**Kick-off: battery pool cleaner**

A brand that sells pool and garden goods online wants a battery-powered tracked pool cleaner with no cable to the poolside. Its customers own family pools and don't want a mains lead near the water. The machine brushes and vacuums the floor, the walls and the waterline.

What it has to do:

- Serve pools up to 10 x 5 m and 2.5 m deep. One charge lasts two hours, in which it should get over the floor and walls of the largest pool.
- Hold at least 6 litres of dirt, up to 1 kg of wet leaves and sand. The owner empties it by hand, without tools.
- Live in chlorinated water up to 30 °C, and in the sun between runs. Protection is IP68.
- Survive its owner. People will haul it out, still full of water, by whatever is within reach. Allow 210 N.

Limits:

- The cleaner itself stays within 430 x 410 x 330 mm, ready to run.
- Everything that goes into the water weighs 9 kg at most, so that one person can carry it.

It travels singly with a parcel carrier and must work out of the box after the usual drops. The battery has to pass UN 38.3, or no carrier will take it. When a machine does come back, the repair bench must be able to swap the sealed electrics as one unit, with a screwdriver.

Volume is 20,000 a year. The maker is a plastics moulder with a small metal shop. Its moulds have straight slides but no unscrewing cores, so it can't mould threads. Assembly is by hand at benches, by people who change jobs often: two parts that can be swapped by mistake will be.

Please come back with a layout, the loads you derived and an honest list of what still has to be tested.

**Design reasoning**

**What the brief means in numbers**

The largest pool has 50 m² of floor and 75 m² of wall. Brushes 292 mm wide sweep 3 m² a minute at about 10 m/min on the floor, and 1.75 m² at 6 m/min on the walls. One pass takes 17 + 43 = 60 minutes, so two hours allow two. Depth gives 0.25 bar. The worst handling load is 210 N.

**1. The battery floats**

Cells aboard would take dry room from the box that holds the basket, and a leak at depth would reach them. I put them in a float, towed on a 3 m cord. The price is a cord that can tangle: the model has no swivel, and whether it needs one is to be tested.

Eight 21700 cells in series hold 8 x 3.7 V x 5 Ah = 148 Wh. At 55 W that is 2.7 hours, and 2.3 with the drive at its full 20 W beside the pump's 44 W. Cells of 4 Ah, 118 Wh in all, would then last under 1.9 hours.

**2. One propeller sucks and presses**

A pump that discharges sideways would clean the floor but not hold the machine on a wall. An upright propeller throws the water out through the top, and the reaction presses the tracks on. I estimate 14 m³/h leaving at 1.35 m/s: 3.9 kg/s x 1.35 = 5.2 N. Suction under the intake adds about 1.2 N. With friction of 0.5 to 0.7, grip is 3.2 to 4.5 N.

So weight in water decides whether it climbs. The body floods, and ten foam pads of 0.45 N each trim it to about 2.5 N. Soft foam would shrink at depth and eat into the margin, so a stiff grade has still to be chosen. With 0.5 N of drag, 0.2 to 1.5 N remain.

The 68 mm propeller needs 0.12 N m at 2,600 rpm, or 33 W. The 45 mm brushless motor is rated at exactly that, with a 0.2 N m peak. Nothing is left for the drag of its two lip seals, so its current has to be measured; if that is too high, the motor must grow.

**3. One motor drives both tracks**

Two motors would steer. But a second 375 g gear motor in the same dry block adds 3.7 N, more than the whole climbing margin, and a second wet shaft. One motor turns the rear roller, whose wheels drive both tracks; these turn the front roller. The machine reverses on tilt or motor current, and its heading changes as it sinks from a wall. Coverage is therefore by chance.

**4. From the dry block to the roller**

The motor shaft lies 92 mm from the roller's axis. A direct pair at 38:17 would need a gear of 64 mm radius on a roller whose axis is 48 mm above the floor. An idler solves it: 17, 20 and 38 teeth, module 2, in acetal, which runs in water. The ring gear's tips stay 8 mm off the floor.

- The motor gives 1.2 N m at 90 rpm, so the roller turns at 40 rpm.
- At the current limit, 1.9 N m x 38/17 = 4.2 N m reaches a jammed roller.
- The pinion's teeth then carry 1.9 / 0.017 = 112 N, about 23 MPa at their roots.
- The 8 mm shaft of 316 steel runs in two 608 bearings. The pinion sits 21 mm beyond the outer one, which carries about 480 N; its static rating is about 1,370 N.

An Oldham slider lets motor and shaft lie up to 0.5 mm apart. A guard shuts pinion and idler off from the pump's suction, which would draw grit through them; the ring gear runs bare. Its nip with the idler could crush a finger at 110 N, so a hood moulded under the chassis closes round it, 2 mm clear of the teeth.

**5. Rollers, brushes and tracks**

Each roller is a 60 x 4 mm ABS tube with plugs cemented in. Its 14 mm journals run in acetal bushes. Finned TPE mats reach a radius of 48 mm, so they touch the floor together with the TPU tracks. The rear brush also meets a wall about 3 mm before the stowed handle does.

**6. Dirt in, and not out again**

Six slots, each 44 x 14.5 mm, lie 9 mm above the floor. A duct leads up into the basket through a soft duckbill, which back-flow should press shut when the pump stops; that is to be tested. The basket's side area of about 36,000 mm² times 200 mm gives 7.2 litres, or about 7 after corners and duckbill. A flap under the chassis drains the body when it is lifted.

**7. Keeping two rooms dry**

Only the motor block and the float are sealed, each by a 3 mm O-ring squeezed 22%. Two lip seals guard each shaft. The block is PBT-GF30, leak-tested at 0.5 bar, twice the depth.

The pump motor hangs on a die-cast aluminium cup that leads its heat into a tower washed by the inflow. About 8 W through 4.6 K/W puts the can some 37 K above the water.

**8. Hauling and parcels**

A pull on the handle passes through its trunnions into the pump cover. The outer cover screws lie inboard of the trunnions, so each takes about 105 x 59/44 = 140 N. At the robot's end, the cord's plug has a flange with two screws into the shell, at 105 N each; the electrical contacts carry none of it. Both pulls pass from shell to chassis behind the four shell screws, so the rear two take up to 210 x 210/134 = 330 N together. The cord sits 76 mm right of the middle, so the right one takes about 250 N of that.

In a drop, a saddle 0.4 mm clear of the gear motor catches it before its bracket bends for good. At the 150 g shock of UN 38.3 the cells push with 0.56 kg x 1,470 m/s² = 820 N, shared by two pegs below and four ribbed posts above.

**9. Wires that are hard to swap**

The cord has two 0.75 mm² cores. Each lead on a board has its own connector series, since a short plug can be pushed into a longer header of the same one: the charger's into the nine-pole tap header, where it could overcharge a cell, and the supply's into the pump's. Leads from the block's cover lie in loops, long enough to plug in with the cover held 70 mm up.

**Making**

- Sunlit mouldings: ASA for shell, pump cover, side covers, handle and the float's hull; polycarbonate for the lid.
- Lower and inner mouldings: ABS for chassis and supports, PP for the basket. Every threaded fixing in plastic is a thread-forming screw or a bought nut, since threads can't be moulded.
- Roller tubes: extruded and sawn.
- Output shaft and housing: turned in 316; a drafted moulding couldn't hold the housing's bearing fits.
- Brackets and keepers: stamped. Coupling slider: sintered. Trim floats: die-cut.

**Assembly and service**

1. Press bearings and seals, bond the shaft housing into the block, fit motors and board, close and leak-test.
2. Fit idler gear, guard, drain flap and suction bar to the chassis, then the block.
3. Fit the shell from above and screw it from below. Catch the rollers between the side supports; add idlers, tracks, wheels and side covers.
4. Fit lid, handle, pump cover, grille and cord.
5. Drop in the basket. Build the float and plug it in.

For repair, the cord's plug, pump cover and shell come off, then four screws free the block: two from below, close ahead of the rear roller, whose soft fins the driver pushes aside, and two from above. The rollers stay in.

**Check against the brief**

| Target | Verdict |
|---|---|
| 430 x 410 x 330 mm | Met: 388 x 370 x 298 mm, handle stowed, without the cord |
| 9 kg | Met by the mass budget of 8 kg with float and cord |
| Two hours | 2.3 h on paper with new cells, if the drive draws its full 20 W beside the pump's 44 W, or 2.15 h at 55 W with a fifth of the 148 Wh lost to age. With both it is 1.85 h, so over a run the drive must average under 15 W (118 Wh / 2 h - 44 W). To be tested |
| Whole pool in one run | Time for two passes, but no steering: by chance they miss about e⁻² = 14%. A second motor would cost the climb; may the rest wait for the next run? To be tested |
| Floor, walls, waterline | Floor: to be tested. Walls: missed with a full basket. At best it climbs with 0.25 kg of sand; at low friction the margin is 0.2 N, so even the climb with an empty basket is to be tested. 1 kg of sand weighs 6 N in water and would take almost three times the press: will the buyer accept walls cleaned with a nearly empty basket? Waterline: to be tested; at best, with an empty basket, it lifts a quarter of the rear roller out |
| 6 litres, 1 kg | Met: about 7 litres; 1 kg on the floor only |
| Emptied without tools | Met: press the latch, open the lid, lift the basket out by its handles, unclip its screen |
| IP68 at 2.5 m | To be tested; every block is leak-tested |
| 30 °C water | Pump can about 67 °C, an estimate. To be tested |
| Sun, chlorine | ASA suits it. The polycarbonate lid, the TPU tracks, the acetal latch and wheels, the PP grille and float handle and the chassis' ABS end walls also see sun, so they need stabilised grades, which the parts list doesn't name yet. Chlorine attacks acetal, also in gears and bushes, and pits the 301 steel of flap spring and handle washers, which must become 316; ageing to be tested. How hot the cells get in a float left in the sun has to be measured against their maker's limit |
| 210 N haul | Missed at the open lid, whose stop is laid out for 36 N. 210 N across its edge, 230 mm from the hinge, would press the stop, 10 mm from it, with about 4,800 N, too much for ribs. The open lid must instead lift out of its hinge, so that nobody can haul the machine by it. How the pump cover lets the hinge's bars go when the lid is open, and holds them when it is shut, has to be worked out. Handle, cord, float handle and the shut lid's latch are to be tested, above all the grip's open section and the float's socket |
| Parcel drops, UN 38.3 | To be tested. At 148 Wh, above the 100 Wh limit for the eased rules, the battery also ships as full class 9 goods |
| Block swapped with a screwdriver | Met: 14 cross-headed screws, two at the cord's plug and four each at pump cover, shell and block. The float unplugs |
| No moulded threads, no swapped parts | Threads: met. Swaps: missed at the 3.5 and 4.2 mm screws, which both come 13 and 19 mm long, and at the M4 screws, which come 6 and 10 mm long. In a block foot a 19 mm one would run 19 - 3.4 - 13.6 = 2 mm past its blind hole, whose end is as little as 2.4 mm thick, and could crack the sealed case. Each diameter needs a single length, with holes to suit. Each lead on a board has its own connector series. The front roller's end brushes are one straight-finned mat; slanted ones would come left and right, and fit either end. All 2.9 mm screws are 9.5 mm long, since lengths only about 3 mm apart would be mixed up. At the basket's handles their points would stick out inside, where a hand reaches in, so a push-on washer on a plain peg holds each handle |

The wall grip worries me most: it rests on a flow that nobody has measured.

The model that follows doesn't have the lid's lift-out hinge, the single screw lengths or the 316 flap spring and washers yet, and that holds up its release.

design.py (build123d, millimetres) builds the pieces and their assembly, and ends with product, the parts list, where each made piece names the folder of its shop programs. Its other words: bodies: what moves as one, the first standing still; joins: how the copies of a body hold; joints: a tree, each at 0 in the pose drawn; after: joints that move first; holds_by: the pair that keeps a setting, or hand, or load; flexible: thin and springy; stops: copies that meet at the end of a range; couples: gears, screws, belts and cables; rolls: how it runs on the floor; springs: their two ends; cables: drawn only; order: each copy with the way it comes from, and how far; show: about six seconds of the product at work; comes_out: pulls right out; along: threaded on before the wire is fixed; beside: lies by the product; in_place: wound, tied or threaded where it sits; limbs: a latch, tab or flap that bends as part of its piece; yearly: how many are made in a year; spec: the ratings, loads, sizes and flows of such a product; drives: what moves each axis; tools: tool points with their payload. Part 1 of 4:

FILE: design.py
"""Tracked pool cleaner with a floating battery. x runs across, the latch end looks toward -y."""
import functools
import math

from build123d import *


# ---- mouldings and screws
DRAFT, RIB_DRAFT = 1.0, 0.6
SHUT_OFF = 4.0  # the lean of a window's edges, where cavity and core shut on each other
GATE_FLAT = 0.5  # on a round rim it sinks the gate's vestige
WALL = 3.4  # shell, chassis, motor block
THIN = 2.8  # lid, covers, float
ROOT_R = 1.0  # inside corners of light walls and hubs; between main walls they have half the wall
PILOT = {2.9: 2.3, 3.5: 2.8, 4.2: 3.3}  # thread-forming screws, ISO 7049
CLEAR = {2.9: 3.3, 3.5: 3.9, 4.2: 4.6}
BOSS = {2.9: 6.5, 3.5: 7.5, 4.2: 9.0}

# ---- side lines: front end, crest, rear end as (y, z), and the crest's radius
SEAM = ((-187, 130), (24, 186), (187, 186), 200)  # where shell and chassis meet
RIM = ((-167, 219), (55, 280), (169, 241), 120)  # the shell's top
DECK_Z = 99  # the chassis' underside over the rollers
DECK = ((-200, DECK_Z), (0, DECK_Z), (200, DECK_Z), 0)
SLOPE = math.degrees(math.atan2(RIM[1][1] - RIM[0][1], RIM[1][0] - RIM[0][0]))

# ---- outlines from above: half width, front, rear, fullness in front and behind
SEAM_PLAN = (163, 187, 187, 6.0, 4.0)
RIM_PLAN = (133, 167, 169, 5.8, 4.5)
DECK_PLAN = (148, 176, 172, 5.0, 4.9)
LID_FOOT_PLAN = (128, 161, 169, 5.6, 4.5)
LID_TOP_PLAN = (120, 151, 169, 5.4, 4.5)

# ---- running gear
AXLE_Y, AXLE_Z = 146, 48
HALF_WIDTH = 185
TRACK_W, BAND, TREAD, COG = 24, 2.5, 1.3, 3.5
TRACK_X = HALF_WIDTH - TRACK_W / 2
WHEEL_R, WHEEL_TEETH, WHEEL_FACE, HUB_FLOOR = 39, 26, 2.8, 2.6
BAND_R = WHEEL_R + 0.2  # the track's inner face on a wheel
IDLER_R, IDLER_W, POST_D = 16.5, 17, 12
IDLER_Z = IDLER_R + COG + BAND + TREAD
IDLERS = [(47, 114), (-56, IDLER_Z), (0, IDLER_Z)]
SUPPORT_X, SUPPORT_T, SUPPORT_RIM = 160, 3.2, 9  # outer face, plate, depth of the rim
SUPPORT_SCREWS = [(-72, 62), (-28, 44), (14, 100), (76, 62)]
COVER_SCREW = (0, 68)
POST_BORE, SPIGOT_PLAY = POST_D - 5, 0.6  # the cover's three spigots lie up to 137 apart, and enter the posts at any shrinkage
PORT = (60, 98, 24)  # side suction port: from y, to y, up to z
TUBE_D, TUBE_WALL, TUBE_HALF, PLUG_FLANGE = 60, 4, 146, 2  # a roller floats 1.4 each way between its bushes
STUB_D, STUB_AF, STUB_END = 14, 11.5, 178  # journal, hexagon, its end
BUSH_D, BUSH_PLAY, BUSH_KEY, BUSH_CATCH = 19, 0.3, 5.6, SUPPORT_RIM + 0.25
BUSH_NOTCH, SLIT_Z = BUSH_KEY + 0.5, 2.5  # the notch's width, 2 under the flange's face; where the arms' slits end
MAT_BORE, MAT_T = 58.6, 2.9  # it is stretched 2.4% over the tube
FIN_T, FINS, FIN_PITCH, FIN_GAP = 1.9, 20, 39, 4
BRUSH_END = 146
LONG_MAT, SHORT_MAT = 4 * FIN_PITCH, 109
END_MAT = BRUSH_END - LONG_MAT / 2

# ---- final drive, module 2
MODULE, GEAR_W, BACKLASH = 2, 8, 0.3
RING_TEETH, IDLER_TEETH, PINION_TEETH = 38, 20, 17
GEAR_X, BLOCK_Y, IDLER_GEAR_Y, GEAR_PIN_D, GEAR_PIN_L = -26, 120, 141, 6, 24
IDLER_GEAR_Z = AXLE_Z + math.sqrt((MODULE * (RING_TEETH + IDLER_TEETH) / 2) ** 2 - (AXLE_Y - IDLER_GEAR_Y) ** 2)
DRIVE_Z = IDLER_GEAR_Z + math.sqrt((MODULE * (IDLER_TEETH + PINION_TEETH) / 2) ** 2 - (IDLER_GEAR_Y - BLOCK_Y) ** 2)
KEEPER_DX, KEEPER_DY, KEEPER_Z = 9.5, 9, IDLER_GEAR_Z + GEAR_PIN_D / 2
KEEPER_SCREWS = [(GEAR_X + s * KEEPER_DX, IDLER_GEAR_Y + t * KEEPER_DY) for s in (-1, 1) for t in (-1, 1)]
STEEL_T, KEEPER_SIZE = 1.52, (8, 28)
RING_PIN_X, RING_PIN_D, RING_PIN_L, RING_HUB_D, RING_HUB_END, PINION_HUB = -16, 4.2, 77, 64.3, -10.3, 12  # the cross hole takes an M4 stud
KERB, KERB_Z, GUARD_T, GUARD_GAP = (-40.6, 10.6, 96, 165), DECK_Z + WALL + 4, 2, 0.25  # the room of the wet gears: from x, to x, from y, to y

# ---- chassis
TUB_X, FLOOR_Z = 130, 26
KEEL = [(-92, FLOOR_Z, 5), (92, FLOOR_Z, 5), (94, 70, 30), (134, 109), (134, 125), (-134, 125), (-134, 109), (-94, 70, 30)]
ARCH = [(-178, 0), (153, 0), (153, 91), (47, 157, 25), (-178, 91)]
ARCH_TIPS = (-142, 134)  # y where they run out into the deck
TOWERS = [(s * 139, y, z) for s in (-1, 1) for y, z in ((-90, 180), (44, 212))]  # shell screws
THROAT, THROAT_T = (65, 12, 38, 46), 2.2  # half width, from y, to y, top
DRAIN = (72, -64, -16)  # half width, from y, to y
BAR_Y, BAR_Z, BAR_X, DUCT_X, DUCT_Y, TUNNEL_Z = (60, 86), 9, 156, 78, 8, 32
BAR_SCREWS = [(s * x, y) for s in (-1, 1) for x, y in ((86, 20), (112, 52))]
FLAP_Y, FLAP_Z, FLAP_PIN, FLAP_T = -3, FLOOR_Z - 2.2, 4, 2
SPRING_X, SPRING_WIRE, SPRING_R, SPRING_COILS, SPRING_PITCH, SPRING_LEGS, SPRING_TILT = 24, 0.5, 1.7, 9, 0.55, (14, 8), (2, 26)

# ---- shell, lid, latch, handle
OPENING_INSET, OPENING_REAR = 14, 56
LID_H, LID_REAR, RECESS = 17, 55.7, 2.5
BEAD_X, BEAD_Y, BEAD_Z, BEAD_D = 100, 52, 291, 7.2  # the lid's rolled rear edge
HINGE_X, HINGE_Y, HINGE_Z, HINGE_D, HINGE_R, HINGE_PITCH = 73, 64, 283, 6, 6.2, 11.7
HINGE_FINS, KNUCKLES = [HINGE_X + k * HINGE_PITCH for k in (-1, 0, 1)], [HINGE_X + k * HINGE_PITCH for k in (-0.5, 0.5)]
LATCH_X, LATCH_REAR, LATCH_LIP, LATCH_SEAT, TONGUE_X, TONGUE_Y, TONGUE_T = 54, -143, -164, 232, 31, -158.7, 1.2
CATCH_Z, LATCH_PLAY = 216.4, 0.4  # the level face under the shell's rim on which the latch locks
TONGUE_SLOT = (18, 223, 225.5)  # half width, from z, to z
BORDER, BORDER_LINE = (109, -140, 44), (1.2, 0.5)  # the line round the lid's panel: half width, front, corner; width, depth
HOLD_DOWNS = [(100, y) for y in (-90, -45, 0)]  # ribs of the lid over the screen's borders
LATCH_SCREWS = [(s * 42, -149.3) for s in (-1, 1)]
VENT_Y, VENT_L, VENT_W, VENT_SEAT = -134.5, 46, 12, 1.2
GRIP_X, GRIP_Y, GRIP_R, GRIP_H, GRIP_D, GRIP_T = 110, 177, 38, 28, 13, 3.4  # inner faces, corner, section; the rear brush meets a wall 3 ahead of it
GRIP_VENTS, GRIP_VENT_D = [(x, GRIP_Y + 6) for x in (-60, -20, 20, 60)], 3  # near the grip's neutral axis
PIVOT_Y, PIVOT_Z, PIVOT_D, GRIP_TILT = 80, 276, 9, 4
TOE_R, TOE_TIP, POCKET_Z, POCKET_FRONT, POCKET_REAR, POCKET_T, POCKET_DRAIN = 19, 1.5, 252.5, 58.8, 88, 2.2, 3  # the handle's feet
LEAF_X, LEAF_Y, LEAF_Z = (GRIP_X + 1, GRIP_X + GRIP_D - 0.9), 62.6, 272.4  # the edge behind which a toe clicks
LEAF_T, LEAF_RAMP, LEAF_DRAFT = 1.9, 1.3, 0.6  # the leaf's thickness at that edge, and its lead-in
CAP_X, CAP_Y, CAP_H = 108, (OPENING_REAR, 164), 15.5  # pump cover
CAP_GROOVES, CAP_GROOVE, CAP_BORDER = range(80, 158, 5), (2, 0.5), 6  # they rib its top: y of each; width, depth; the plain edge
SILL_X, SILL_Z, SILL_T = (14, CAP_X - 0.5), 288.2, 1.5  # on its front, under the lid's rear edge
CAP_SCREWS = [(s * x, y, z) for s in (-1, 1) for x, y, z in ((48, 73, 277), (92, 96, 271))]
CAP_RIB_T, CAP_RIB_GAP, CAP_RIB_Y, CAP_RIB_LEAN = 1.8, 1, HINGE_Y + HINGE_D / 2 + 0.2, 20  # behind the knuckles: root, room over the shell, front edge and its lean
GRILLE_D, GRILLE_Z, GRILLE_H, DUCT_D = 74, 284, 8, 70
GRILLE_LEG = (35.3, 8, -6.9)  # radius, width, where its barb starts
CORD_X, CORD_D, WELL_Z, WELL_T, PLUG_HOLE = 76, 8, 264, 2.3, 22.5  # the well of the cord's plug
ANCHOR, ANCHOR_PITCH, ANCHOR_BOOT = (46, 26, 4), 34, 16  # the plug's flange: length, width, thickness
ANCHOR_SCREWS = [(CORD_X + s * ANCHOR_PITCH / 2, BLOCK_Y, WELL_Z) for s in (-1, 1)]

# ---- basket but for its top
BASKET_X, BASKET_Y, BASKET_R, BASKET_T, BASKET_Z, BASKET_DROP = 106, (-144, 52), (30, 10), 2.4, 38, 3
BASKET_SIDE = [(-83, BASKET_Z, 3), (70, BASKET_Z), (70, 300), (-160, 300), (-160, 108), (-114, 108, 6), (-84, 78, 12)]
BASKET_TOP = 280  # the height at which its outline has these sizes
CUFF_Z, CUFF_OUT, INLET_T, INLET_Z, MESH_T, MESH_LAP, MULLION = BASKET_Z - 2, 3.8, 1.2, 118, 0.5, 3, 5
FRONT_WINDOWS, REAR_WINDOWS = (71, 118, 202), (90, 56, 250)  # half width, from z, to z
SIDE_WINDOWS = (-108, -74, 37, 52, 116, 162, 33)  # y: front, front of the sump, rear; z: three sills; clear under the rim
SCREEN_WINDOWS, SKIRT_H, SKIRT_T, SKIRT_PLAY = (94, -132, 41), 10, 2, 0.3
BAIL_Y, BAIL_Z, BAIL_L, BAIL_W, BAIL_T, BAIL_SWING = 28, 256, 92, 24, 3, 105
BAIL_TOP, BAIL_BAR, BAIL_LIP = 26, 6, 4
BAIL_X = BASKET_X + 0.3 + BAIL_T / 2
BAIL_PEG = (5, 4)  # the peg's diameters: where a handle turns, and where its push-on washer grips
STOP_PEG, LOCK_PEG, LOCK_D, LOCK_X = (7.8, -75), (8.5, 100), 5, (113.6, 117.6)  # radius and angle; the lock lies 10 degrees past centre

# ---- motor block
BLOCK_X, BLOCK_HALF, BLOCK_R = 122, 38, 20
CASE_Z, STEP_X, STEP_Z, JOINT_Z, FLANGE_W = 111, 7, 158, 184, 12
BLOCK_TOP, TOWER_D, TOWER_Z, NOSE_Z = 200, 70, 233, 246
CORD_RING, GROOVE_W, GROOVE_D = 3, 4.1, 2.35  # O-ring cord, squeezed 22%
BLOCK_SCREWS = [(x, BLOCK_Y + s * (BLOCK_HALF + 7.5)) for x in (-90, -30, 30, 90) for s in (-1, 1)] + [(s * (BLOCK_X + 7.5), BLOCK_Y) for s in (-1, 1)]
FOOT_PITCH = 44
BLOCK_FEET = [(x, BLOCK_Y - FOOT_PITCH / 2, z) for x, z in ((-90, 146), (95, 108))]  # screwed from below, ahead of the rear roller
FOOT_D, FOOT_SEAT, FLANGE_T = BOSS[4.2] - 0.4, 1.2, (4.2, 3.6)  # flanges of case and cover
BLOCK_POSTS = [(s * 70, BLOCK_Y + BLOCK_HALF + 7.5) for s in (-1, 1)]  # under the rear flange, screwed from above
PAD_TOWER = (BLOCK_FEET[0][0], BLOCK_Y + FOOT_PITCH / 2, BLOCK_FEET[0][2])
SHAFT_D, SHAFT_FLAT, SEAT_D, BEARING_W, SEAL_W = 8, 3, 22, 7, 5  # bearing 608, lip seals 8 x 22 x 5
SEAL_TRACK, JOURNAL_L = 7.95, 2 * BEARING_W + 0.5  # the bearings pass over the seals' track to their k5 journal
CIRCLIP_GROOVE, HOUSING_D, HOUSING_FLOOR, HOUSING_HOLE, HOUSING_LEAD = (23, 1.1), 25, 1.5, 17, 0.4  # DIN 472 22
SEAT_L = 2 * BEARING_W + CIRCLIP_GROOVE[1] + 2 * SEAL_W
HOUSING_L, SHOULDER_X = SEAT_L + HOUSING_FLOOR, STEP_X - HOUSING_FLOOR
FLAT_AT = SHOULDER_X - GEAR_X - PINION_HUB / 2  # along the output shaft from its shoulder
CLIP_AT, CLIP_GROOVE = FLAT_AT + PINION_HUB + 0.3, (6, 0.8)  # DIN 6799 6
SHAFT_L, SHOULDER, HEAD_D, HEAD_L, SLOT, RELIEF = CLIP_AT + 3.2, (12, 1), 15.6, 11.5, (10.2, 6), 0.2
TANG, SLIDER, SLIDER_FLOAT = (6, 3.1), (11, 5.7), 0.5  # Oldham coupling: the motor's tang; the slider's length and thickness; its travel each way
MOTOR_X, GEARBOX_PCD, GEARBOX_PILOT = 22, 31, 12  # 37 mm gear motor
BRACKET_Z, BRACKET_DY, BRACKET_HOLE_X, BRACKET_LEG, BRACKET_DROP = 157, 25, MOTOR_X + 10, 16, 18
CAN_R, CAN_END = 17.9, 79  # the gear motor's can, and its end from the motor's face
REST_T, REST_GAP, TAIL_GAP = 2.4, 0.4, 0.6  # ribs that catch the can in a knock: root, room round the can, room behind it
SADDLE_X, SADDLE_Z, TAIL_RIB_Z, STAY_X, STAY_REACH = 76, DRIVE_Z + 4, DRIVE_Z - 8, 54, 5  # under it, behind it and over it
PUMP_Z, PUMP_PCD, PUMP_PILOT, PLATE_R = 219, 29, 17, 25.7
PUMP_TABS = {-1: -42, 0: -38, 1: -42}  # plus, speed and minus, side by side: z from the motor's face
PLATE_T, PLATE_SKIRT, PLATE_WALL, PASTE_GAP = 1.6, 23, 2, 0.25
# plugs with top entry, each on a board from a series of its own: pins, their pitch, their holes, width, height
VH, WIDE_VH, XH3 = (2, 3.96, 1.7, 8, 15), (2, 7.92, 1.7, 12, 15), (3, 2.5, 1, 9.9, 10)  # JST B2P-VH, B2P3-VH, B3B-XH-A
PH, MICRO_FIT = (2, 2, 0.8, 5.9, 8), (2, 3, 1, 9.7, 15)  # JST B2B-PH-K-S, Molex Micro-Fit 3.0
CONTROL_PLUGS = {"J1": (26, 14, VH), "J2": (26, 0, XH3), "J3": (26, -14, PH)}  # supply, pump, traction
BOARD_X, BOARD_Z, BOARD_SIZE, BOARD_HOLES, BOARD_T = -72, 171, (84, 60), (74, 50), 1.6
BOARD_SCREWS = [(BOARD_X + s * BOARD_HOLES[0] / 2, BLOCK_Y + t * BOARD_HOLES[1] / 2) for s in (-1, 1) for t in (-1, 1)]
IMPELLER_D, IMPELLER_Z, IMPELLER_H, BLADE_SPAN = 68, 249, 18, 84  # a pitch of 56
SHROUD_Z = (248, 266)

# ---- trim floats, drawn about their first peg
PAD_PLAN, PAD_T = [(-17, -35, 8), (59, -35, 32), (59, 46, 38), (-17, 46, 8)], 10
PAD_AT, PAD_HOLE = (62, 97), 12.6
PAD_HOLES = [((0, 0), PAD_HOLE), ((FOOT_PITCH, 0), PAD_HOLE), ((CORD_X - PAD_AT[0], BLOCK_Y - PAD_AT[1]), 24)]  # two pegs, the cord's plug
UPPER_PADS, LOWER_PADS = {-1: 3, 1: 4}, 3  # left and right of the pump, and under the motor block's left end

# ---- float, about its own middle
FLOAT_AT = (180, 340, 0)
HULL = (101, 56, 49)  # half length, half width, corner of the dry room
HULL_Z, HULL_STEP, FLOAT_H, BRIM, DOME = 62, (52, 36), 98, 22, 15.5
FLOAT_SCREWS = [(x, s * (HULL[1] + 10)) for x in (-50, 0, 50) for s in (-1, 1)] + [(s * 107.5, t * 27) for s in (-1, 1) for t in (-1, 1)]
STRAP_X, STRAP_W, STRAP_FOOT = 78, 22, (29, 13.5)
CELL_D, CELL_L, CELL_PITCH, PACK_X, STRIP_T = 21.2, 70, 23, -36, 0.3  # 21700 cells
CELLS = [(x * CELL_PITCH, -CELL_PITCH / 2) for x in (1.5, 0.5, -0.5, -1.5)] + [(x * CELL_PITCH, CELL_PITCH / 2) for x in (-1.5, -0.5, 0.5, 1.5)]
HOLDER_T, HOLDER_H, STRIP_W = 3, 7, 8
EAR_X, EAR_Y, EAR_W, GUSSET_T = (23, -35), 30, 12, 1.6  # staggered, so that the ears of the lower holder, which is turned over, lie beside the posts
HOLDER_EARS = [(s * x, s * EAR_Y) for x in EAR_X for s in (-1, 1)]
BRACE_T, BRACE_Z, BRACE_DRAFT, BRACE_ROOT = 1.2, 55, 0.55, THIN / 4  # two ribs from each of those posts to the hull: top, height, draft, fillet
BRACE_WAYS, BRACE_SPREAD = (-90, 90, -90, 110), 40  # where each pair points, and its angle each way
CELL_Z = THIN + HOLDER_T
PACK_BOARD_X, PACK_BOARD_Z, PACK_BOARD_SIZE, PACK_BOARD_HOLES = 52, 58, (66, 72), (56, 62)
PACK_BOARD_SCREWS = [(PACK_BOARD_X + s * PACK_BOARD_HOLES[0] / 2, t * PACK_BOARD_HOLES[1] / 2) for s in (-1, 1) for t in (-1, 1)]
FLOAT_POSTS = [(PACK_X + x, y, THIN, CELL_Z + CELL_L, 3.5) for x, y in HOLDER_EARS]  # x, y, floor, top, screw
FLOAT_POSTS += [(x, y, THIN + HULL_STEP[1] * (x > HULL_STEP[0]), PACK_BOARD_Z, 2.9) for x, y in PACK_BOARD_SCREWS]
PACK_PLUGS = {"J1": (-10, -24, WIDE_VH), "J2": (24, -12, MICRO_FIT), "J3": (24, 14, PH)}  # cells, cord, charger
TAP_PLUG, KEY_PLUG = (-20, 8), (12, 27)
SOCKET_X, CHARGE_Y, KEYPAD = 76, 34, (-24, 44, 24)
TURRET_D, TURRET_Z = 44, FLOAT_H + 12  # under the charging socket
LIP_H, LIP_T, TONGUE_PLAY = 2, 1.4, 0.3  # the top's wall enters the O-ring's groove between two lips
TAIL_X, TAIL_SLOT, TAIL_PLUG, POT_H = -6, (3.6, 9), (2.6, 7.8, 16), 6  # the keypad's plug passes the slot, which is then potted
BREATHER_X = STRAP_X - 8.6  # in the hollow of the handle's foot

UP, DOWN, RIGHT, LEFT = (0, 0, 1), (0, 0, -1), (1, 0, 0), (-1, 0, 0)
SIDES = (-1, 1)


# ======== drafted features

def tan(degrees):
    return math.tan(math.radians(degrees))


def polar(r, degrees):
    return r * math.cos(math.radians(degrees)), r * math.sin(math.radians(degrees))


def outline(points, inset=0.0):
    """A closed wire through corners (u, v) or (u, v, radius), moved inward by inset."""
    at = [Vector(p[0], p[1]) for p in points]
    hand = math.copysign(1, sum(a.cross(b).Z for a, b in zip(at, at[1:] + at[:1])))
    corners = []
    for k, p in enumerate(points):
        a, b = (at[k] - at[k - 1]).normalized(), (at[(k + 1) % len(at)] - at[k]).normalized()
        turn = math.atan2(a.cross(b).Z, a.dot(b))
        left = Vector(-a.Y - b.Y, a.X + b.X).normalized()
        tip = at[k] + left * (hand * inset / math.cos(turn / 2))
        if len(p) < 3 or not p[2]:
            corners.append([tip])
            continue
        r = max(p[2] - inset * math.copysign(1, turn * hand), 0.2)
        leg = r * abs(math.tan(turn / 2))
        corners.append([tip - a * leg, tip + left * math.copysign(r / math.cos(turn / 2) - r, turn), tip + b * leg])
    edges = []
    for c, following in zip(corners, corners[1:] + corners[:1]):
        if len(c) == 3:
            edges.append(Edge.make_three_point_arc(*c))
        edges.append(Edge.make_line(c[-1], following[0]))
    return Wire(edges)


def prism(points, start, end, draft=DRAFT, inset=0.0, plane=Plane.XY):
    """The outline carried along the plane's normal from start to end; it narrows by draft on the way."""
    if not draft:
        return Solid.extrude(plane.offset(start) * Face(outline(points, inset)), plane.z_dir * (end - start))
    return Solid.make_loft([plane.offset(start) * outline(points, inset), plane.offset(end) * outline(points, inset + abs(end - start) * tan(draft))], ruled=True)


def box(u0, u1, v0, v1, r=0):
    return [(u0, v0, r), (u1, v0, r), (u1, v1, r), (u0, v1, r)]


def slab(x0, x1, y0, y1, z0, z1, draft=0.0, r=0):
    return prism(box(x0, x1, y0, y1, r), z0, z1, draft)


def fin_faces(x, thickness, z):
    """The room of an upright fin that is drafted both ways from a parting at z."""
    up, down = (slab(x - thickness / 2, x + thickness / 2, 0, 100, z, z + h, DRAFT) for h in (8, -8))
    return up.fuse(down)


def peg(at, way, d, length, draft=DRAFT):
    """A boss or core pin, d across where it starts; a negative draft widens it."""
    plane = Plane(at, z_dir=way)
    return Solid.make_cone(d / 2, d / 2 - length * tan(draft), length, plane) if draft else Solid.make_cylinder(d / 2, length, plane)


def rod(at, way, d, length):
    return peg(at, way, d, length, 0)


def pilot(at, way, size, depth):
    """The cored hole for a thread-forming screw, with its lead-in."""
    return peg(at, way, PILOT[size] + min(depth, 14) * tan(0.6), depth, 0.6).fuse(peg(Vector(at) - Vector(way) * 0.1, way, PILOT[size] + 1.2, 0.7, 45))


def seat(at, way, d, depth, lead=0.6, draft=0.0):
    """A bore with a lead-in chamfer."""
    return peg(at, way, d, depth, draft).fuse(peg(Vector(at) - Vector(way) * 0.1, way, d + 2 * lead + 0.2, lead + 0.3, 45))


def turned(points):
    """A solid of revolution about z from (r, z) or (r, z, radius) corners."""
    return Solid.revolve(Plane.XZ * Face(outline(points)), 360, Axis.Z)


def around(shape, count, first=0.0):
    return [shape.rotate(Axis.Z, first + 360 * k / count) for k in range(count)]


def both(shape):
    return [shape, shape.mirror(Plane.YZ)]


def one(shape):
    return max(shape.solids(), key=lambda s: s.volume)


def blend(solid, radius, where, hollow=False, angle=45):
    """Rounds the sharp edges whose middle is where(point): the outside ones, which on a room become the piece's inside corners, or the hollow ones."""
    sides = {}
    for face in solid.faces():
        for edge in face.edges():
            if where(edge @ 0.5):
                sides.setdefault(edge, []).append(face.normal_at(edge @ 0.5))
    sharp = [e for e, n in sides.items() if len(n) == 2 and n[0].get_angle(n[1]) > angle and (n[0].cross(n[1]).dot(e % 0.5) < 0) == hollow]
    return solid.fillet(radius, sharp)


def gate_flat(r, z, up, down):
    """What the gate's flat takes off the +y side of a round piece that is parted at z."""
    y = r - GATE_FLAT
    return prism([(y, z), (y - up * tan(0.6), z + up), (y + 3, z + up), (y + 3, z - down), (y - down * tan(0.6), z - down)], -12, 12, 0, plane=Plane.YZ)


# ======== the body's lines

def height(line, y):
    """z of a side line at y."""
    (y0, z0), (y1, z1), (y2, z2), r = line
    a, b = math.atan2(z1 - z0, y1 - y0), math.atan2(z2 - z1, y2 - y1)
    leg = r * math.tan((a - b) / 2)
    if y <= y1 - leg * math.cos(a):
        return z1 + (y - y1) * math.tan(a)
    if y >= y1 + leg * math.cos(b):
        return z1 + (y - y1) * math.tan(b)
    cy, cz = y1 - leg * math.cos(a) + r * math.sin(a), z1 - leg * math.sin(a) - r * math.cos(a)
    return cz + math.sqrt(r * r - (y - cy) ** 2)


def under(line, lift=0.0, reach=260):
    """All that lies under a side line, lifted by lift."""
    side = [(-reach, -60), (reach, -60), (reach, height(line, reach) + lift), (line[1][0], line[1][1] + lift, line[3]), (-reach, height(line, -reach) + lift)]
    return prism(side, -reach, reach, 0, plane=Plane.YZ)


def plan_points(plan, line, inset, lift=0.0, count=32):
    """The right half of an outline, from the rear round to the front, lying on a side line."""
    a, front, rear, n_front, n_rear = plan
    points = []
    for k in range(count + 1):
        c, s = polar(1, 90 - 180 * k / count)
        b, n = (rear, n_rear) if s > 0 else (front, n_front)
        u, v = (w / (abs(c) ** n + abs(s) ** n) ** (1 / n) for w in (abs(c), abs(s)))
        out = Vector(u ** (n - 1) / a, math.copysign(v ** (n - 1) / b, s)).normalized()
        y = math.copysign(b * v, s)
        points.append(Vector(a * u, y, height(line, y) + lift) - out * inset)
    return points


def skirt(low, high, z0, z1):
    """The solid whose straight flank runs through two rows of points, from z0 to z1."""
    wires = []
    for z in (z0, z1):
        row = [p + (q - p) * ((z - p.Z) / (q.Z - p.Z)) for p, q in zip(low, high)]
        loop = row + [Vector(-p.X, p.Y, p.Z) for p in row[-2:0:-1]]
        at = lambda k: loop[k % len(loop)]
        way = lambda k: ((at(k + 1) - at(k - 1)) * 8 - (at(k + 2) - at(k - 2))) / 12
        wires.append(Wire([Edge.make_spline([at(k + i) for i in range(9)], [way(k), way(k + 8)], parameters=list(range(9)), scale=False) for k in range(4, len(loop), 8)]))
    return Solid.make_loft(wires, ruled=True)


def on_slope(y, lift):
    """The plane of the lid's slope with its origin over y."""
    return Plane((0, y, RIM[0][1] + (y - RIM[0][0]) * tan(SLOPE) + lift), x_dir=RIGHT, z_dir=(0, *polar(1, 90 + SLOPE)))


def top_edges(solid, line, lift):
    """The curved edges that a flank has on a side line."""
    on = lambda p: abs(p.Z - height(line, p.Y) - lift) < 0.01
    return [e for e in solid.edges() if e.geom_type == GeomType.BSPLINE and e.length > 1 and all(on(e @ t) for t in (0.1, 0.5, 0.9)) and abs((e @ 0).Y - (e @ 0.5).Y) > 0.5]


# ======== shell and chassis

@functools.cache
def shell_body(inset=0.0):
    flank = skirt(plan_points(SEAM_PLAN, SEAM, inset * 1.04), plan_points(RIM_PLAN, RIM, inset * 1.04), 120, 284)
    body = one(flank & under(RIM, -inset * 1.04))
    return body if inset else body.fillet(2.5, top_edges(body, RIM, 0))


def latch_notch():
    """The latch's barb catches under its front edge, whose slope leads it in."""
    y, z = TONGUE_Y - TONGUE_T - 0.25, CATCH_Z
    side = [(y + 0.5 * tan(22), z - 0.5), (y + 14, z - 0.5), (y + 14, z + 8), (y - 8 * tan(22), z + 8)]
    return prism(side, -TONGUE_X - 3, TONGUE_X + 3, 0, plane=Plane.YZ) & slab(-TONGUE_X - 1, TONGUE_X + 1, y - 6, y + 12, z - 1, z + 9, -SHUT_OFF)


def hinge_bar(play=0.0):
    return rod((HINGE_FINS[0], HINGE_Y, HINGE_Z), RIGHT, HINGE_D + play, 2 * HINGE_PITCH)


def pocket_sides(grow=0.0):
    return slab(GRIP_X - 0.1 - grow, GRIP_X + GRIP_D + 0.2 + grow, 40, 130, 245, 295, -DRAFT)


def handle_pocket(grow=0.0):
    """The closed room of a handle's foot. The handle lies on its step, and when raised sets its toe against the step's edge."""
    step = lambda y: PIVOT_Z - GRIP_H / 2 + 0.14 + (y - PIVOT_Y) * tan(GRIP_TILT)
    side = [(POCKET_FRONT - (290 - POCKET_Z) * tan(DRAFT), 290), (POCKET_FRONT, POCKET_Z), (POCKET_REAR - 0.3, POCKET_Z), (POCKET_REAR, step(POCKET_REAR)), (110, step(110)), (110, 290)]
    return prism(side, 100, 135, 0, -grow, Plane.YZ) & pocket_sides(grow)


def make_shell():
    with BuildPart() as shell:
        add(shell_body())
        add([blend(shell_body(WALL), WALL / 2, lambda p: p.Z > 200), under(SEAM)], mode=Mode.SUBTRACT)
        # basket opening, latch notch, pump and cord openings
        edge = plan_points(RIM_PLAN, DECK, OPENING_INSET)
        opening = skirt(edge, [Vector(p.X * 1.01, p.Y * 1.01, 300) for p in edge], 205, 290)
        add(opening & slab(-130, 130, -170, OPENING_REAR, 200, 300), mode=Mode.SUBTRACT)
        add(slab(-TONGUE_X - 0.5, TONGUE_X + 0.5, TONGUE_Y - 6.3, TONGUE_Y, CATCH_Z, CATCH_Z + 2))
        add(latch_notch(), mode=Mode.SUBTRACT)
        add([peg((0, BLOCK_Y, 235), UP, DUCT_D + 12, 50, -DRAFT), peg((CORD_X, BLOCK_Y, WELL_Z - 20), UP, PLUG_HOLE, 30, -DRAFT)], mode=Mode.SUBTRACT)
        # the tabs under which the basket's handles lock
        add(both(slab(LOCK_X[0], 124, BAIL_Y - 6, BAIL_Y + 3, BAIL_Z + LOCK_PEG[0] + LOCK_D / 2 + 0.8, 280, DRAFT) & shell_body()))
        # pockets and saddles for the handle's feet; a pocket is shut against the pump's suction but for its drain, and on its floor stands the leaf that holds the handle back
        add(both(handle_pocket(POCKET_T) & shell_body(WALL / 2)))
        add(both(slab(GRIP_X - 4.4, GRIP_X - 0.4, PIVOT_Y - 10, PIVOT_Y + 10, PIVOT_Z, 260, -DRAFT) - shell_body(WALL / 2)))
        add(both(handle_pocket()) + both(rod((GRIP_X + GRIP_D / 2, PIVOT_Y, POCKET_Z), DOWN, POCKET_DRAIN, POCKET_T + 1)), mode=Mode.SUBTRACT)
        foot, top = POCKET_Z - 1, LEAF_Z + LEAF_RAMP
        taper = (LEAF_Z - foot) * tan(LEAF_DRAFT)
        leaf = [(LEAF_Y - LEAF_T - taper, foot), (LEAF_Y + taper, foot), (LEAF_Y, LEAF_Z), (LEAF_Y - LEAF_RAMP, top), (LEAF_Y - LEAF_T + LEAF_RAMP * tan(LEAF_DRAFT), top)]
        add(both(prism(leaf, 100, 135, 0, plane=Plane.YZ) & slab(*LEAF_X, 50, 70, foot, top + 1, LEAF_DRAFT)))
        add(both(rod((GRIP_X - 8, PIVOT_Y, PIVOT_Z), RIGHT, PIVOT_D + 0.4, 9)), mode=Mode.SUBTRACT)
        # saddles of the lid's hinge
        add([half for x in KNUCKLES for half in both(slab(x - 1.5, x + 1.5, HINGE_Y - 4.2, HINGE_Y + 4.8, HINGE_Z - 0.3, HINGE_Z - 12, -DRAFT) - shell_body(WALL / 2))])
        add(both(hinge_bar(0.4)), mode=Mode.SUBTRACT)
        # bosses for the pump cover and for the cord's anchorage
        for x, y, z in CAP_SCREWS + ANCHOR_SCREWS:
            deck = height(RIM, y) - WALL / 2
            add([peg((x, y, deck), UP, BOSS[3.5] + 0.3, z - deck), peg((x, y, deck), DOWN, BOSS[3.5] + 0.3, deck - z + 15)])
            add(pilot((x, y, z), DOWN, 3.5, 16), mode=Mode.SUBTRACT)
        # bosses for the chassis screws, tied to the wall
        for x, y, z in TOWERS:
            out = math.copysign(1, x)
            add(peg((x, y, z), UP, BOSS[4.2] - 0.6, 50, -0.5).fuse(slab(x, x + out * 18, y - 0.8, y + 0.8, z + 4, z + 45, -0.5)) & shell_body(WALL / 2))
            add(pilot((x, y, z), UP, 4.2, 45) & shell_body(WALL + 0.3), mode=Mode.SUBTRACT)
    return shell.part


@functools.cache
def chassis_body(inset=0.0):
    bowl = skirt(plan_points(DECK_PLAN, DECK, inset * 1.02), plan_points(SEAM_PLAN, SEAM, inset * 1.02), DECK_Z + inset, 192 + inset)
    bowl = bowl.fillet(5 - inset, bowl.faces().sort_by(Axis.Z)[0].edges())
    keel = prism(KEEL, -TUB_X - 2, TUB_X + 2, 0, inset, Plane.YZ)
    tub = slab(-TUB_X + 1.7 + inset, TUB_X - 1.7 - inset, -250, 250, -10, 200, -DRAFT)
    arch = prism(ARCH, TUB_X - 10, 180, -2, -inset, Plane.YZ) - tub
    return one(bowl.fuse(keel).cut(*both(arch)))


def chassis_room():
    """Its corners are rounded as far as the tips of the arches."""
    front, rear = ARCH_TIPS
    middle = slab(-200, 200, front, rear, 0, 200)
    room = blend(one(chassis_body(WALL) & middle), WALL / 2, lambda p: front + 1 < p.Y < rear - 1 and p.Z < 190)
    return room.fuse(*(chassis_body(WALL) - middle).solids())


def tunnel(grow=0.0):
    """The floor is raised over the suction duct, so that leaves pass."""
    return prism(box(THIN - DUCT_X, DUCT_X - THIN, DUCT_Y + THIN, BAR_Y[1] - THIN, 3), FLOOR_Z + (1 if grow else -1), TUNNEL_Z + grow, inset=-grow)


def tunnel_roof():
    """With the throat, and blended into the floor."""
    floor = slab(-DUCT_X - 2, DUCT_X + 2, DUCT_Y - 2, BAR_Y[1] + 2, FLOOR_Z + 1, FLOOR_Z + WALL)
    return blend(floor.fuse(tunnel(WALL), prism(throat_plan(), THROAT[3], TUNNEL_Z + 1, -DRAFT, -THROAT_T)), ROOT_R, lambda p: p.Z > FLOOR_Z + 2, hollow=True)


def kerb_plan(longer=0.0):
    x0, x1, y0, y1 = KERB
    return box(x0, x1, y0, y1 + longer, 3)


def make_chassis():
    floor = FLOOR_Z + WALL
    mid, end, towers = chassis_body(WALL / 2), SUPPORT_X - SUPPORT_T, TOWERS + BLOCK_FEET
    with BuildPart() as chassis:
        add(blend(chassis_body(), WALL / 2, lambda p: p.Z > FLOOR_Z, hollow=True, angle=40) & under(SEAM))
        add(chassis_room(), mode=Mode.SUBTRACT)
        # towers for the shell's and the motor block's screws, cored from below
        tops = TOWERS + [PAD_TOWER] + [(x, y, z + FOOT_SEAT) for x, y, z in BLOCK_FEET]
        add((Compound([peg(at, DOWN, 13, at[2] - 60, -0.6) for at in tops]) & mid).solids() + [peg(at, DOWN, 13, 25, -0.6) for at in TOWERS])
        add([peg((x, y, z - WALL), DOWN, 8.6, z - 60, -0.6) for x, y, z in towers + [PAD_TOWER]], mode=Mode.SUBTRACT)
        add([rod(at, DOWN, CLEAR[4.2], WALL + 1) for at in towers], mode=Mode.SUBTRACT)
        # conical seats centre the block's feet and so set the pinion's mesh; the right one is long across
        left, (x, y, z) = BLOCK_FEET
        r = FOOT_D / 2 + 0.08
        add([peg(left, UP, 2 * r, 2, -45), prism(box(x - r - 0.5, x + r + 0.5, y - r, y + r, r - 0.2), z, z + 2, -45)], mode=Mode.SUBTRACT)
        # posts under the block's rear flange, tied to the wall
        for x, y in BLOCK_POSTS:
            solid, pins = post(x, y, DECK_Z + WALL, JOINT_Z - FLANGE_T[0], 4.2)
            add(solid.fuse(slab(x - 0.9, x + 0.9, y, y + 16, 145, DECK_Z + 2, -0.6)) & mid)
            add(pins, mode=Mode.SUBTRACT)
        # the kerb that locates the gear guard and laps its foot; behind, the guard stands on the deck
        kerb = prism(kerb_plan(20), KERB_Z, 65, -0.6) - prism(kerb_plan(20), KERB_Z, 65, 0.6, 2)
        add(kerb & slab(-60, 60, 80, KERB[3] - 3, KERB_Z + 1, 60, -0.6) & mid)
        # ribs on the end walls, whose tips centre the shell
        for s in SIDES:
            y, z = s * (SEAM_PLAN[1] - WALL - 1.4), height(SEAM, s * SEAM_PLAN[1])
            rib = [(y, z + 3), (y - s * 5, z + 3), (s * (DECK_PLAN[2] - 6), DECK_Z + 1.5), (s * (DECK_PLAN[1 + (s > 0)] - 3.5), DECK_Z + 1.5), (s * (DECK_PLAN[1 + (s > 0)] - 1.3), DECK_Z + 6), (y + s * 2.6, z - 1.5), (y, z - 1.5)]
            add([prism(rib, x - 3, x + 3, 0, plane=Plane.YZ) & slab(x - 0.7, x + 0.7, -200, 200, z + 3, DECK_Z, -0.55) for x in ((-55, 0, 55) if s < 0 else (-55, 55))])
        # bosses for the side supports, and the roofs of the suction bar's ends
        add([b for y, z in SUPPORT_SCREWS for b in both(peg((end, y, z), LEFT, BOSS[4.2] - 0.4, end - TUB_X + 1.5 + (96 - z) * tan(DRAFT), -0.6))])
        add([b for y, z in SUPPORT_SCREWS for b in both(pilot((end, y, z), LEFT, 4.2, end - TUB_X - 0.5))], mode=Mode.SUBTRACT)
        add(both(prism([(TUB_X - 3, FLOOR_Z), (BAR_X, FLOOR_Z), (BAR_X, floor - 0.4), (TUB_X - 3, floor)], -BAR_Y[0], -BAR_Y[1], 0, plane=Plane.XZ)))
        # tunnel and throat into the basket, and the drain lattice in three panels
        add(tunnel_roof())
        add([blend(tunnel(), ROOT_R, lambda p: p.Z > TUNNEL_Z - 1), prism(throat_plan(), THROAT[3] + 1, TUNNEL_Z - 1, -DRAFT)], mode=Mode.SUBTRACT)
        holes = [(p * 48 + i * 10.6, DRAIN[1] + 5 + j * 9.6) for p in (-1, 0, 1) for i in (-1.5, -0.5, 0.5, 1.5) for j in range(5)]
        add([slab(x - 4, x + 4, y - 3.5, y + 3.5, FLOOR_Z - 1, floor + 1, -DRAFT) for x, y in holes], mode=Mode.SUBTRACT)
        # ribs on which the basket stands, and ribs that guide it
        guide = [(BASKET_X - 4, floor - 1), (TUB_X - 3, floor - 1), (TUB_X - 2, 92), (BASKET_X + 4, 92), (BASKET_X - 3.1, 78)]
        add([slab(s * 96 - 0.9, s * 96 + 0.9, -78, 42, BASKET_Z, floor - 1, -DRAFT) for s in SIDES]
            + [r for y in (-70, 30) for r in both(prism(guide, -y - 3, -y + 3, 0, plane=Plane.XZ) & slab(0, 140, y - 0.7, y + 0.7, 93, floor - 2, -0.55))])
        add([peg((x, y, BASKET_Z - 1), DOWN, BOSS[3.5], BASKET_Z - floor, -DRAFT) for x, y in BAR_SCREWS])
        add([pilot((x, y, FLOOR_Z), UP, 3.5, 12) for x, y in BAR_SCREWS], mode=Mode.SUBTRACT)
        # a hood under the idler gear's slot keeps fingers out of its nip with the ring gear, 2 clear of the teeth
        hood = slab(GEAR_X - 7.4, GEAR_X + 7.4, IDLER_GEAR_Y - 26, IDLER_GEAR_Y + 25.5, DECK_Z + 3, 72, RIB_DRAFT)
        add(hood - rod((GEAR_X - 10, AXLE_Y, AXLE_Z), RIGHT, MODULE * (RING_TEETH + 2) + 4, 20) - mid)
        # slot, saddles, end stops and keeper bosses for the idler gear's pin
        y, stop, reach, r = IDLER_GEAR_Y, GEAR_PIN_L / 2 + 0.3, GEAR_PIN_L / 2 - 1, GEAR_PIN_D / 2 + 0.03
        add([slab(GEAR_X + s * 5.8, GEAR_X + s * (KEEPER_DX - 0.6), y - KEEPER_DY, y + KEEPER_DY, KEEPER_Z, DECK_Z + 2, -DRAFT) for s in SIDES]
            + [slab(GEAR_X + s * stop, GEAR_X + s * (stop + 1.8), y - 4, y + 4, KEEPER_Z, DECK_Z + 2, -DRAFT) for s in SIDES]
            + [peg((*at, KEEPER_Z), DOWN, BOSS[2.9], 8, -DRAFT) for at in KEEPER_SCREWS])
        add([slab(GEAR_X - 5.75, GEAR_X + 5.75, y - 24.35, y + 23.85, 70, DECK_Z + WALL + 1, RIB_DRAFT), *(pilot((*at, KEEPER_Z), DOWN, 2.9, 12) for at in KEEPER_SCREWS)], mode=Mode.SUBTRACT)
        add(rod((GEAR_X - reach, y, IDLER_GEAR_Z), RIGHT, 2 * r, 2 * reach).fuse(slab(GEAR_X - reach, GEAR_X + reach, y - r, y + r, IDLER_GEAR_Z, KEEPER_Z + 1)), mode=Mode.SUBTRACT)
    return chassis.part


def bar_plan(corner=3):
    half = [(DUCT_X, DUCT_Y, corner), (DUCT_X, BAR_Y[0], 3), (BAR_X + 5, BAR_Y[0]), (BAR_X + 5, BAR_Y[1])]
    return half + [(-p[0], *p[1:]) for p in half[::-1]]


def bar_ends():
    return both(slab(BAR_X, BAR_X + 20, 0, 100, FLOOR_Z + 1, BAR_Z - 1, -SHUT_OFF))


def flap_lugs():
    return both(slab(DUCT_X - 3.2, DUCT_X - 0.2, FLAP_Y - 5.5, DUCT_Y + 2, FLOOR_Z, FLOOR_Z - 8, SHUT_OFF))


def make_suction_bar():
    """A tray under the chassis: a slot across the whole width, open at both ends, and a duct to the throat."""
    with BuildPart() as bar:
        add(prism(bar_plan(), FLOOR_Z, BAR_Z))
        add(blend(prism(bar_plan(1.5 * THIN), FLOOR_Z + 1, BAR_Z + THIN, inset=THIN), ROOT_R, lambda p: p.Z < BAR_Z + THIN + 1), mode=Mode.SUBTRACT)
        add(bar_ends(), mode=Mode.SUBTRACT)
        add([slab(x - 22, x + 22, BAR_Y[0] + 6, BAR_Y[1] - 5.5, BAR_Z - 1, BAR_Z + THIN + 0.5, r=3) for x in range(-125, 126, 50)], mode=Mode.SUBTRACT)
        for x, y in BAR_SCREWS:
            s = math.copysign(1, x)
            ear = box(x - s * 9, x + s * 6, y - 6, y + 6, 2) if y < 40 else box(x - 6, x + 6, y - 6, y + 9, 2)
            add(prism(ear, FLOOR_Z - WALL, FLOOR_Z, 0))
            add(rod((x, y, FLOOR_Z), DOWN, CLEAR[3.5], WALL), mode=Mode.SUBTRACT)
        # lugs for the drain flap
        add(flap_lugs())
        r = FLAP_PIN / 2 + 0.2
        add([rod((-DUCT_X, FLAP_Y, FLAP_Z), RIGHT, 2 * r, 2 * DUCT_X), slab(-DUCT_X, DUCT_X, FLAP_Y - r, FLAP_Y + r, FLAP_Z, FLOOR_Z + 1)], mode=Mode.SUBTRACT)
        # the finger that keeps the flap's spring on its stub
        add(slab(SPRING_X + 6.2, SPRING_X + 8.4, FLAP_Y - 1.4, DUCT_Y + 2, FLOOR_Z, FLAP_Z - 1.8, DRAFT))
    return bar.part


def make_drain_flap():
    half = DUCT_X - 3.6
    with BuildPart() as flap:
        with BuildSketch(Plane.XY.offset(FLAP_Z - FLAP_T / 2)):
            with Locations((0, (FLAP_Y + DRAIN[1] - 4) / 2)):
                RectangleRounded(2 * half, FLAP_Y - DRAIN[1] + 4, 1.5)
        extrude(amount=FLAP_T)
        # the bead that closes round the lattice
        bead = box(-half + 0.5, half - 0.5, DRAIN[1] - 3.5, DRAIN[2] + 4, 3)
        add(prism(bead, FLAP_Z, FLOOR_Z, 0) - prism(bead, FLAP_Z, FLOOR_Z, 0, 1.8))
        add(rod((-DUCT_X - 1, FLAP_Y, FLAP_Z), RIGHT, FLAP_PIN, 2 * DUCT_X + 2))
        # a notch with a stub for its spring
        add(slab(SPRING_X - 1, SPRING_X + 13, FLAP_Y - 3, FLAP_Y + 3, FLAP_Z - 3, FLAP_Z + 3), mode=Mode.SUBTRACT)
        add(rod((SPRING_X - 2, FLAP_Y, FLAP_Z), RIGHT, 2 * SPRING_R - SPRING_WIRE - 0.3, 7.5))
        # the heel that stops it against the suction bar
        add(slab(-12, 12, FLAP_Y - 1, FLAP_Y + 1, FLAP_Z, FLAP_Z - 11.4, DRAFT))
    return flap.part


def make_flap_spring():
    """A torsion spring about z; both legs leave the coil's underside, which looks toward -y."""
    r, length, d = SPRING_R, SPRING_COILS * SPRING_PITCH, SPRING_WIRE
    with BuildPart() as spring:
        add(make_ring(2 * r - d, 2 * r + d, length + d).translate((0, 0, -d / 2)))
        add(rod((0, -r, 0), LEFT, d - 0.01, SPRING_LEGS[0]).rotate(Axis.Z, -SPRING_TILT[0]))
        add(rod((0, -r, length), RIGHT, d - 0.01, SPRING_LEGS[1]).rotate(Axis.Z, SPRING_TILT[1]))
    return spring.part

# ======== lid, latch, pump cover, grille, handle

@functools.cache
def lid_body(inset=0.0):
    flank = skirt(plan_points(LID_FOOT_PLAN, RIM, inset * 1.1), plan_points(LID_TOP_PLAN, RIM, inset * 1.1, LID_H), 210, 295)
    body = one(flank & under(RIM, LID_H - inset * 1.04) & slab(-200, 200, -200, LID_REAR + 10 + inset, 200, 300))
    body = body.fillet(THIN / 2 if inset else 2.5, top_edges(body, RIM, LID_H - inset * 1.04))
    panel = [(-62, 4, 30), (62, 4, 30), (84, 190), (-84, 190)]
    recess = prism(panel, 0, 12, -50, -inset * 0.45, on_slope(-126, LID_H - RECESS - inset * 1.04))
    side = [(-180, 200), (TONGUE_Y + 2.2, 200), (TONGUE_Y + 2.8, LATCH_SEAT, ROOT_R + inset), (LATCH_REAR + 0.4, LATCH_SEAT, ROOT_R), (LATCH_REAR + 0.9, 260), (-180, 260)]
    pocket = prism(side, -70, 70, 0, -inset, Plane.YZ) & slab(-LATCH_X - inset, LATCH_X + inset, -190, -120, 195, 270, -DRAFT)
    return one(body.cut(recess, pocket))


def behind_lid():
    return slab(-150, 150, LID_REAR, 100, 270, 300, -DRAFT)


def lid_window():
    """The open rear, from the underside of the lid's top down."""
    top = height(RIM, LID_REAR) + LID_H - THIN * 1.04
    rear = LID_REAR - (top - 270) * tan(DRAFT)
    return slab(-CAP_X - 0.1, CAP_X + 0.1, LID_REAR - 8, rear, top, 260, -SHUT_OFF)


def lid_bevels():
    return both(prism([(LID_REAR - 4.2, BEAD_Z + 1.5), (LID_REAR + 1, BEAD_Z - 3.7), (LID_REAR + 1, BEAD_Z + 1.5)], CAP_X + 1, 135, 0, plane=Plane.YZ))


def bead_groove(grow=0.0):
    return prism(box(3 - BEAD_X, BEAD_X - 3, BEAD_Y - 1.3, BEAD_Y + 1.3), BEAD_Z - 5, BEAD_Z + 0.4 + grow, inset=-grow)


def vent_plan(inset=0.0):
    return box(-VENT_L / 2 + inset, VENT_L / 2 - inset, -VENT_W / 2 + inset, VENT_W / 2 - inset, VENT_W / 2 - inset - 0.2)


def make_lid():
    with BuildPart() as lid:
        add(lid_body())
        add(rod((-BEAD_X, BEAD_Y, BEAD_Z), RIGHT, BEAD_D, 2 * BEAD_X))
        add([lid_body(THIN), bead_groove()], mode=Mode.SUBTRACT)
        # rear walls beside the pump cover, bevelled to clear the handle
        add(both((slab(CAP_X, 135, LID_REAR - THIN, LID_REAR + 1, 292, 270, DRAFT) - lid_window()) & lid_body(THIN / 2)))
        add([under(RIM), behind_lid(), *lid_bevels()], mode=Mode.SUBTRACT)
        # hinge: on each side a bar through three fins, which run on under the lid as ribs
        neck = [(30, HINGE_Z + 8), (30, HINGE_Z + 2.4), (HINGE_Y - 2, HINGE_Z - 5), (HINGE_Y - 4, HINGE_Z + 4.4), (LID_REAR - 1, HINGE_Z + 6), (LID_REAR - 1, HINGE_Z + 8)]
        fins = (prism(neck, 55, 90, 0, plane=Plane.YZ) & lid_body(THIN / 2)).fuse(rod((55, HINGE_Y, HINGE_Z), RIGHT, 2 * HINGE_R, 35), bead_groove(0.3))
        for x in HINGE_FINS:
            add(both(fins & fin_faces(x, 3, HINGE_Z) & slab(0, 100, LID_REAR - 0.6, 100, 270, 300)))
            rib = slab(x - 1.7, x + 1.7, 0, LID_REAR + 2, HINGE_Z + 9, HINGE_Z - 9, DRAFT)
            add(both(fins & (rib - (behind_lid() - lid_window()))))
        add(both(hinge_bar()))
        # ribs that hold the screen down against the pump's suction
        for x, y in HOLD_DOWNS:
            foot = height(RIM, y - 7)
            add(both((slab(x - 0.6, x + 0.6, y - 7, y + 7, foot, foot + 22, -0.6) & lid_body(THIN / 2)) - under(RIM, 0.4)))
        # the line that borders the panel, from the hinge to the latch
        (half, front, corner), (width, depth) = BORDER, BORDER_LINE
        border = prism(box(-half, half, front, 120, corner), 230, 300, 0) - prism(box(-half, half, front, 120, corner), 230, 300, 0, width)
        add(both((border & slab(LATCH_X + 4, 130, -170, BEAD_Y - 16, 230, 300)) - under(RIM, LID_H - depth)), mode=Mode.SUBTRACT)
        # the ring round the air hole, the vent's seat with its three holes, the latch's screws
        centre = on_slope(-62, LID_H - RECESS)
        add(centre * turned([(3.5, -0.5), (6.5, -0.5), (6.5, 0), (5.6, 0.9), (4.4, 0.9), (3.5, 0)]))
        add(rod(centre.origin + Vector(0, 0, 2), DOWN, 3, 8), mode=Mode.SUBTRACT)
        add(prism(vent_plan(3), 230, 260, 0).translate((0, VENT_Y, 0)) - under(RIM, LID_H - VENT_SEAT), mode=Mode.SUBTRACT)
        add([rod((x, VENT_Y, 230), UP, 2.5, 30) for x in (-12, 0, 12)], mode=Mode.SUBTRACT)
        add([rod((x, y, LATCH_SEAT), DOWN, CLEAR[2.9], THIN + 0.5) for x, y in LATCH_SCREWS], mode=Mode.SUBTRACT)
    return lid.part


def make_vent():
    """The oval eyelet through which air leaves the lid."""
    top = height(RIM, VENT_Y) + LID_H
    with BuildPart() as vent:
        ring = prism(vent_plan(), 0, 2.2, 8)
        add(on_slope(0, top - on_slope(0, 0).origin.Z) * ring.fillet(1, ring.faces().sort_by(Axis.Z)[-1].edges()))
        add(prism(vent_plan(3.05), top + 2, top - 4, 0) & under(RIM, LID_H + 1).translate((0, -VENT_Y, 0)) - under(RIM, LID_H - VENT_SEAT + 0.1).translate((0, -VENT_Y, 0)))
        add(prism(vent_plan(4.2), top - 5, top + 5, -DRAFT), mode=Mode.SUBTRACT)
    return vent.part


def tongue_slot():
    half, z0, z1 = TONGUE_SLOT
    return slab(-half, half, TONGUE_Y - 3, TONGUE_Y + 1, z0, z1)


def make_latch():
    top = lambda y: height(RIM, y) + LID_H + 2.2
    y0, y1, catch = TONGUE_Y - TONGUE_T, TONGUE_Y, CATCH_Z - LATCH_PLAY
    foot = height(RIM, y1) + 0.5
    with BuildPart() as latch:
        plate = prism([(-LATCH_X + 0.6, 0), (-LATCH_X + 0.6, LATCH_LIP - LATCH_REAR, 4), (LATCH_X - 0.6, LATCH_LIP - LATCH_REAR, 4), (LATCH_X - 0.6, 0)], -THIN, 0, 0, plane=on_slope(LATCH_REAR - 0.7, LID_H + 2.2))
        add(plate.fillet(1, plate.faces().sort_by(on_slope(0, 0).location.z_axis)[-1].edges()))
        add(slab(-TONGUE_X - 0.7, TONGUE_X + 0.7, y0, LATCH_LIP - 2, top(y0) - THIN * 1.04, 225), mode=Mode.SUBTRACT)
        # two fixed wings, and between them the springy tongue, which the thumbs press in to free its barb
        add(both(prism([(y0 - 0.9, top(y0) - 1.5), (y0 - 0.5, foot), (y1 - 0.2, foot), (y1 + 0.2, top(y1) - 1.5)], TONGUE_X + 1.5, LATCH_X - 0.2, 0, plane=Plane.YZ)
                 & slab(TONGUE_X + 1.5, LATCH_X - 1.2, -170, -150, 245, 210, 0.6)))
        tongue = [(y0, top(y0) - 1.5), (y0, catch), (y0 - 1.4, catch), (y0 - 1.3, catch - 0.6), (y1 - 0.7, catch - 3.4), (y1, catch - 3.4), (y1 + 0.25, top(y1) - 1.5)]
        add(prism(tongue, -TONGUE_X - 1, TONGUE_X + 1, 0, plane=Plane.YZ) & slab(-TONGUE_X, TONGUE_X, -170, -150, 245, 205, 0.6))
        add(tongue_slot(), mode=Mode.SUBTRACT)
        for x, y in LATCH_SCREWS:
            add(peg((x, y, LATCH_SEAT), UP, BOSS[2.9] - 0.5, 12, -DRAFT) & under(RIM, LID_H + 1))
            add(pilot((x, y, LATCH_SEAT), UP, 2.9, 8.4), mode=Mode.SUBTRACT)
    return latch.part


def cap_plan(back=0.0, corner=3):
    return [(-CAP_X, CAP_Y[0] + back, corner), (CAP_X, CAP_Y[0] + back, corner), (CAP_X, CAP_Y[1], 38), (-CAP_X, CAP_Y[1], 38)]


@functools.cache
def cap_body(inset=0.0):
    """Its front, which has the slots and lies behind the lid, leans back further than its other walls."""
    back = lambda z: (z - height(RIM, CAP_Y[0])) * (tan(SHUT_OFF) - tan(DRAFT))
    wires = [outline(cap_plan(back(z), 3 + inset), inset - 0.6 + (z - 235) * tan(DRAFT)).translate((0, 0, z)) for z in (235, 295)]
    return one(Solid.make_loft(wires, ruled=True) & under(RIM, CAP_H - inset * 1.06))


def pivot_notch():
    """It takes the shell's saddle and the handle's trunnion."""
    return slab(GRIP_X - 6, GRIP_X + 1, PIVOT_Y - 10.5, PIVOT_Y + 10.5, PIVOT_Z, 255, -SHUT_OFF).fuse(rod((GRIP_X - 8, PIVOT_Y, PIVOT_Z), RIGHT, PIVOT_D + 0.4, 9))


def cap_bevel():
    """The lid's rear edge swings over it."""
    return prism([(CAP_Y[0] - 1, HINGE_Z + 4), (CAP_Y[0] + 4, HINGE_Z + 9), (CAP_Y[0] - 1, HINGE_Z + 9)], -CAP_X - 2, CAP_X + 2, 0, plane=Plane.YZ)


def cap_sill(inset=0.0):
    """It shuts the gap under the lid's rear edge against the pump's suction. Between the two sills the screen's tab passes, and air leaves."""
    rim = height(RIM, CAP_Y[0])
    foot, top, back = rim - 1, HINGE_Z if inset else SILL_Z, CAP_Y[0] + THIN + inset
    front = lambda z: CAP_Y[0] - SILL_T + inset + (z - rim) * tan(SHUT_OFF)
    side = [(front(foot), foot), (back, foot), (back, top), (front(top), top)]
    return prism(side, 0, CAP_X + 2, 0, plane=Plane.YZ) & slab(SILL_X[0] + inset, SILL_X[1] - inset, 50, 70, top, foot, -DRAFT)


def anchor_plan(x=0.0, y=0.0):
    length, width, _ = ANCHOR
    return box(x - length / 2, x + length / 2, y - width / 2, y + width / 2, width / 2 - 0.5)


def cord_well(z, grow=0.0):
    """The room of the plug's flange, from z upward."""
    return prism(anchor_plan(CORD_X, BLOCK_Y), z, 295, -DRAFT, -0.8 - grow)


def cap_ribs():
    """Behind each knuckle two ribs straddle the shell's saddle. Two cross ribs lead the thrust of the lid's stop from them into the screws' wells and the side wall."""
    wells = [at for at in CAP_SCREWS if at[0] > 0]
    (well_x, front, _), (_, rear, _) = wells
    half, top, foot = CAP_RIB_T / 2, 290, 255
    places = [x + s * HINGE_PITCH / 4 for x in KNUCKLES for s in SIDES]
    side = [(CAP_RIB_Y + (HINGE_Z - z) * tan(CAP_RIB_LEAN), z) for z in (top, foot)] + [(rear, foot), (rear, top)]
    ribs = [prism(side, 0, CAP_X, 0, plane=Plane.YZ) & slab(x - half, x + half, *CAP_Y, top, foot, RIB_DRAFT) for x in places]
    ribs += [slab(x, CAP_X, y - half, y + half, top, foot, RIB_DRAFT) for x, y in ((well_x, front), (places[0] - CAP_RIB_T, rear))]
    return one(ribs[0].fuse(*ribs[1:]).cut(under(RIM, CAP_RIB_GAP), *(peg(at, DOWN, BOSS[3.5] + 2 * CAP_RIB_GAP, 12, -20) for at in wells)))
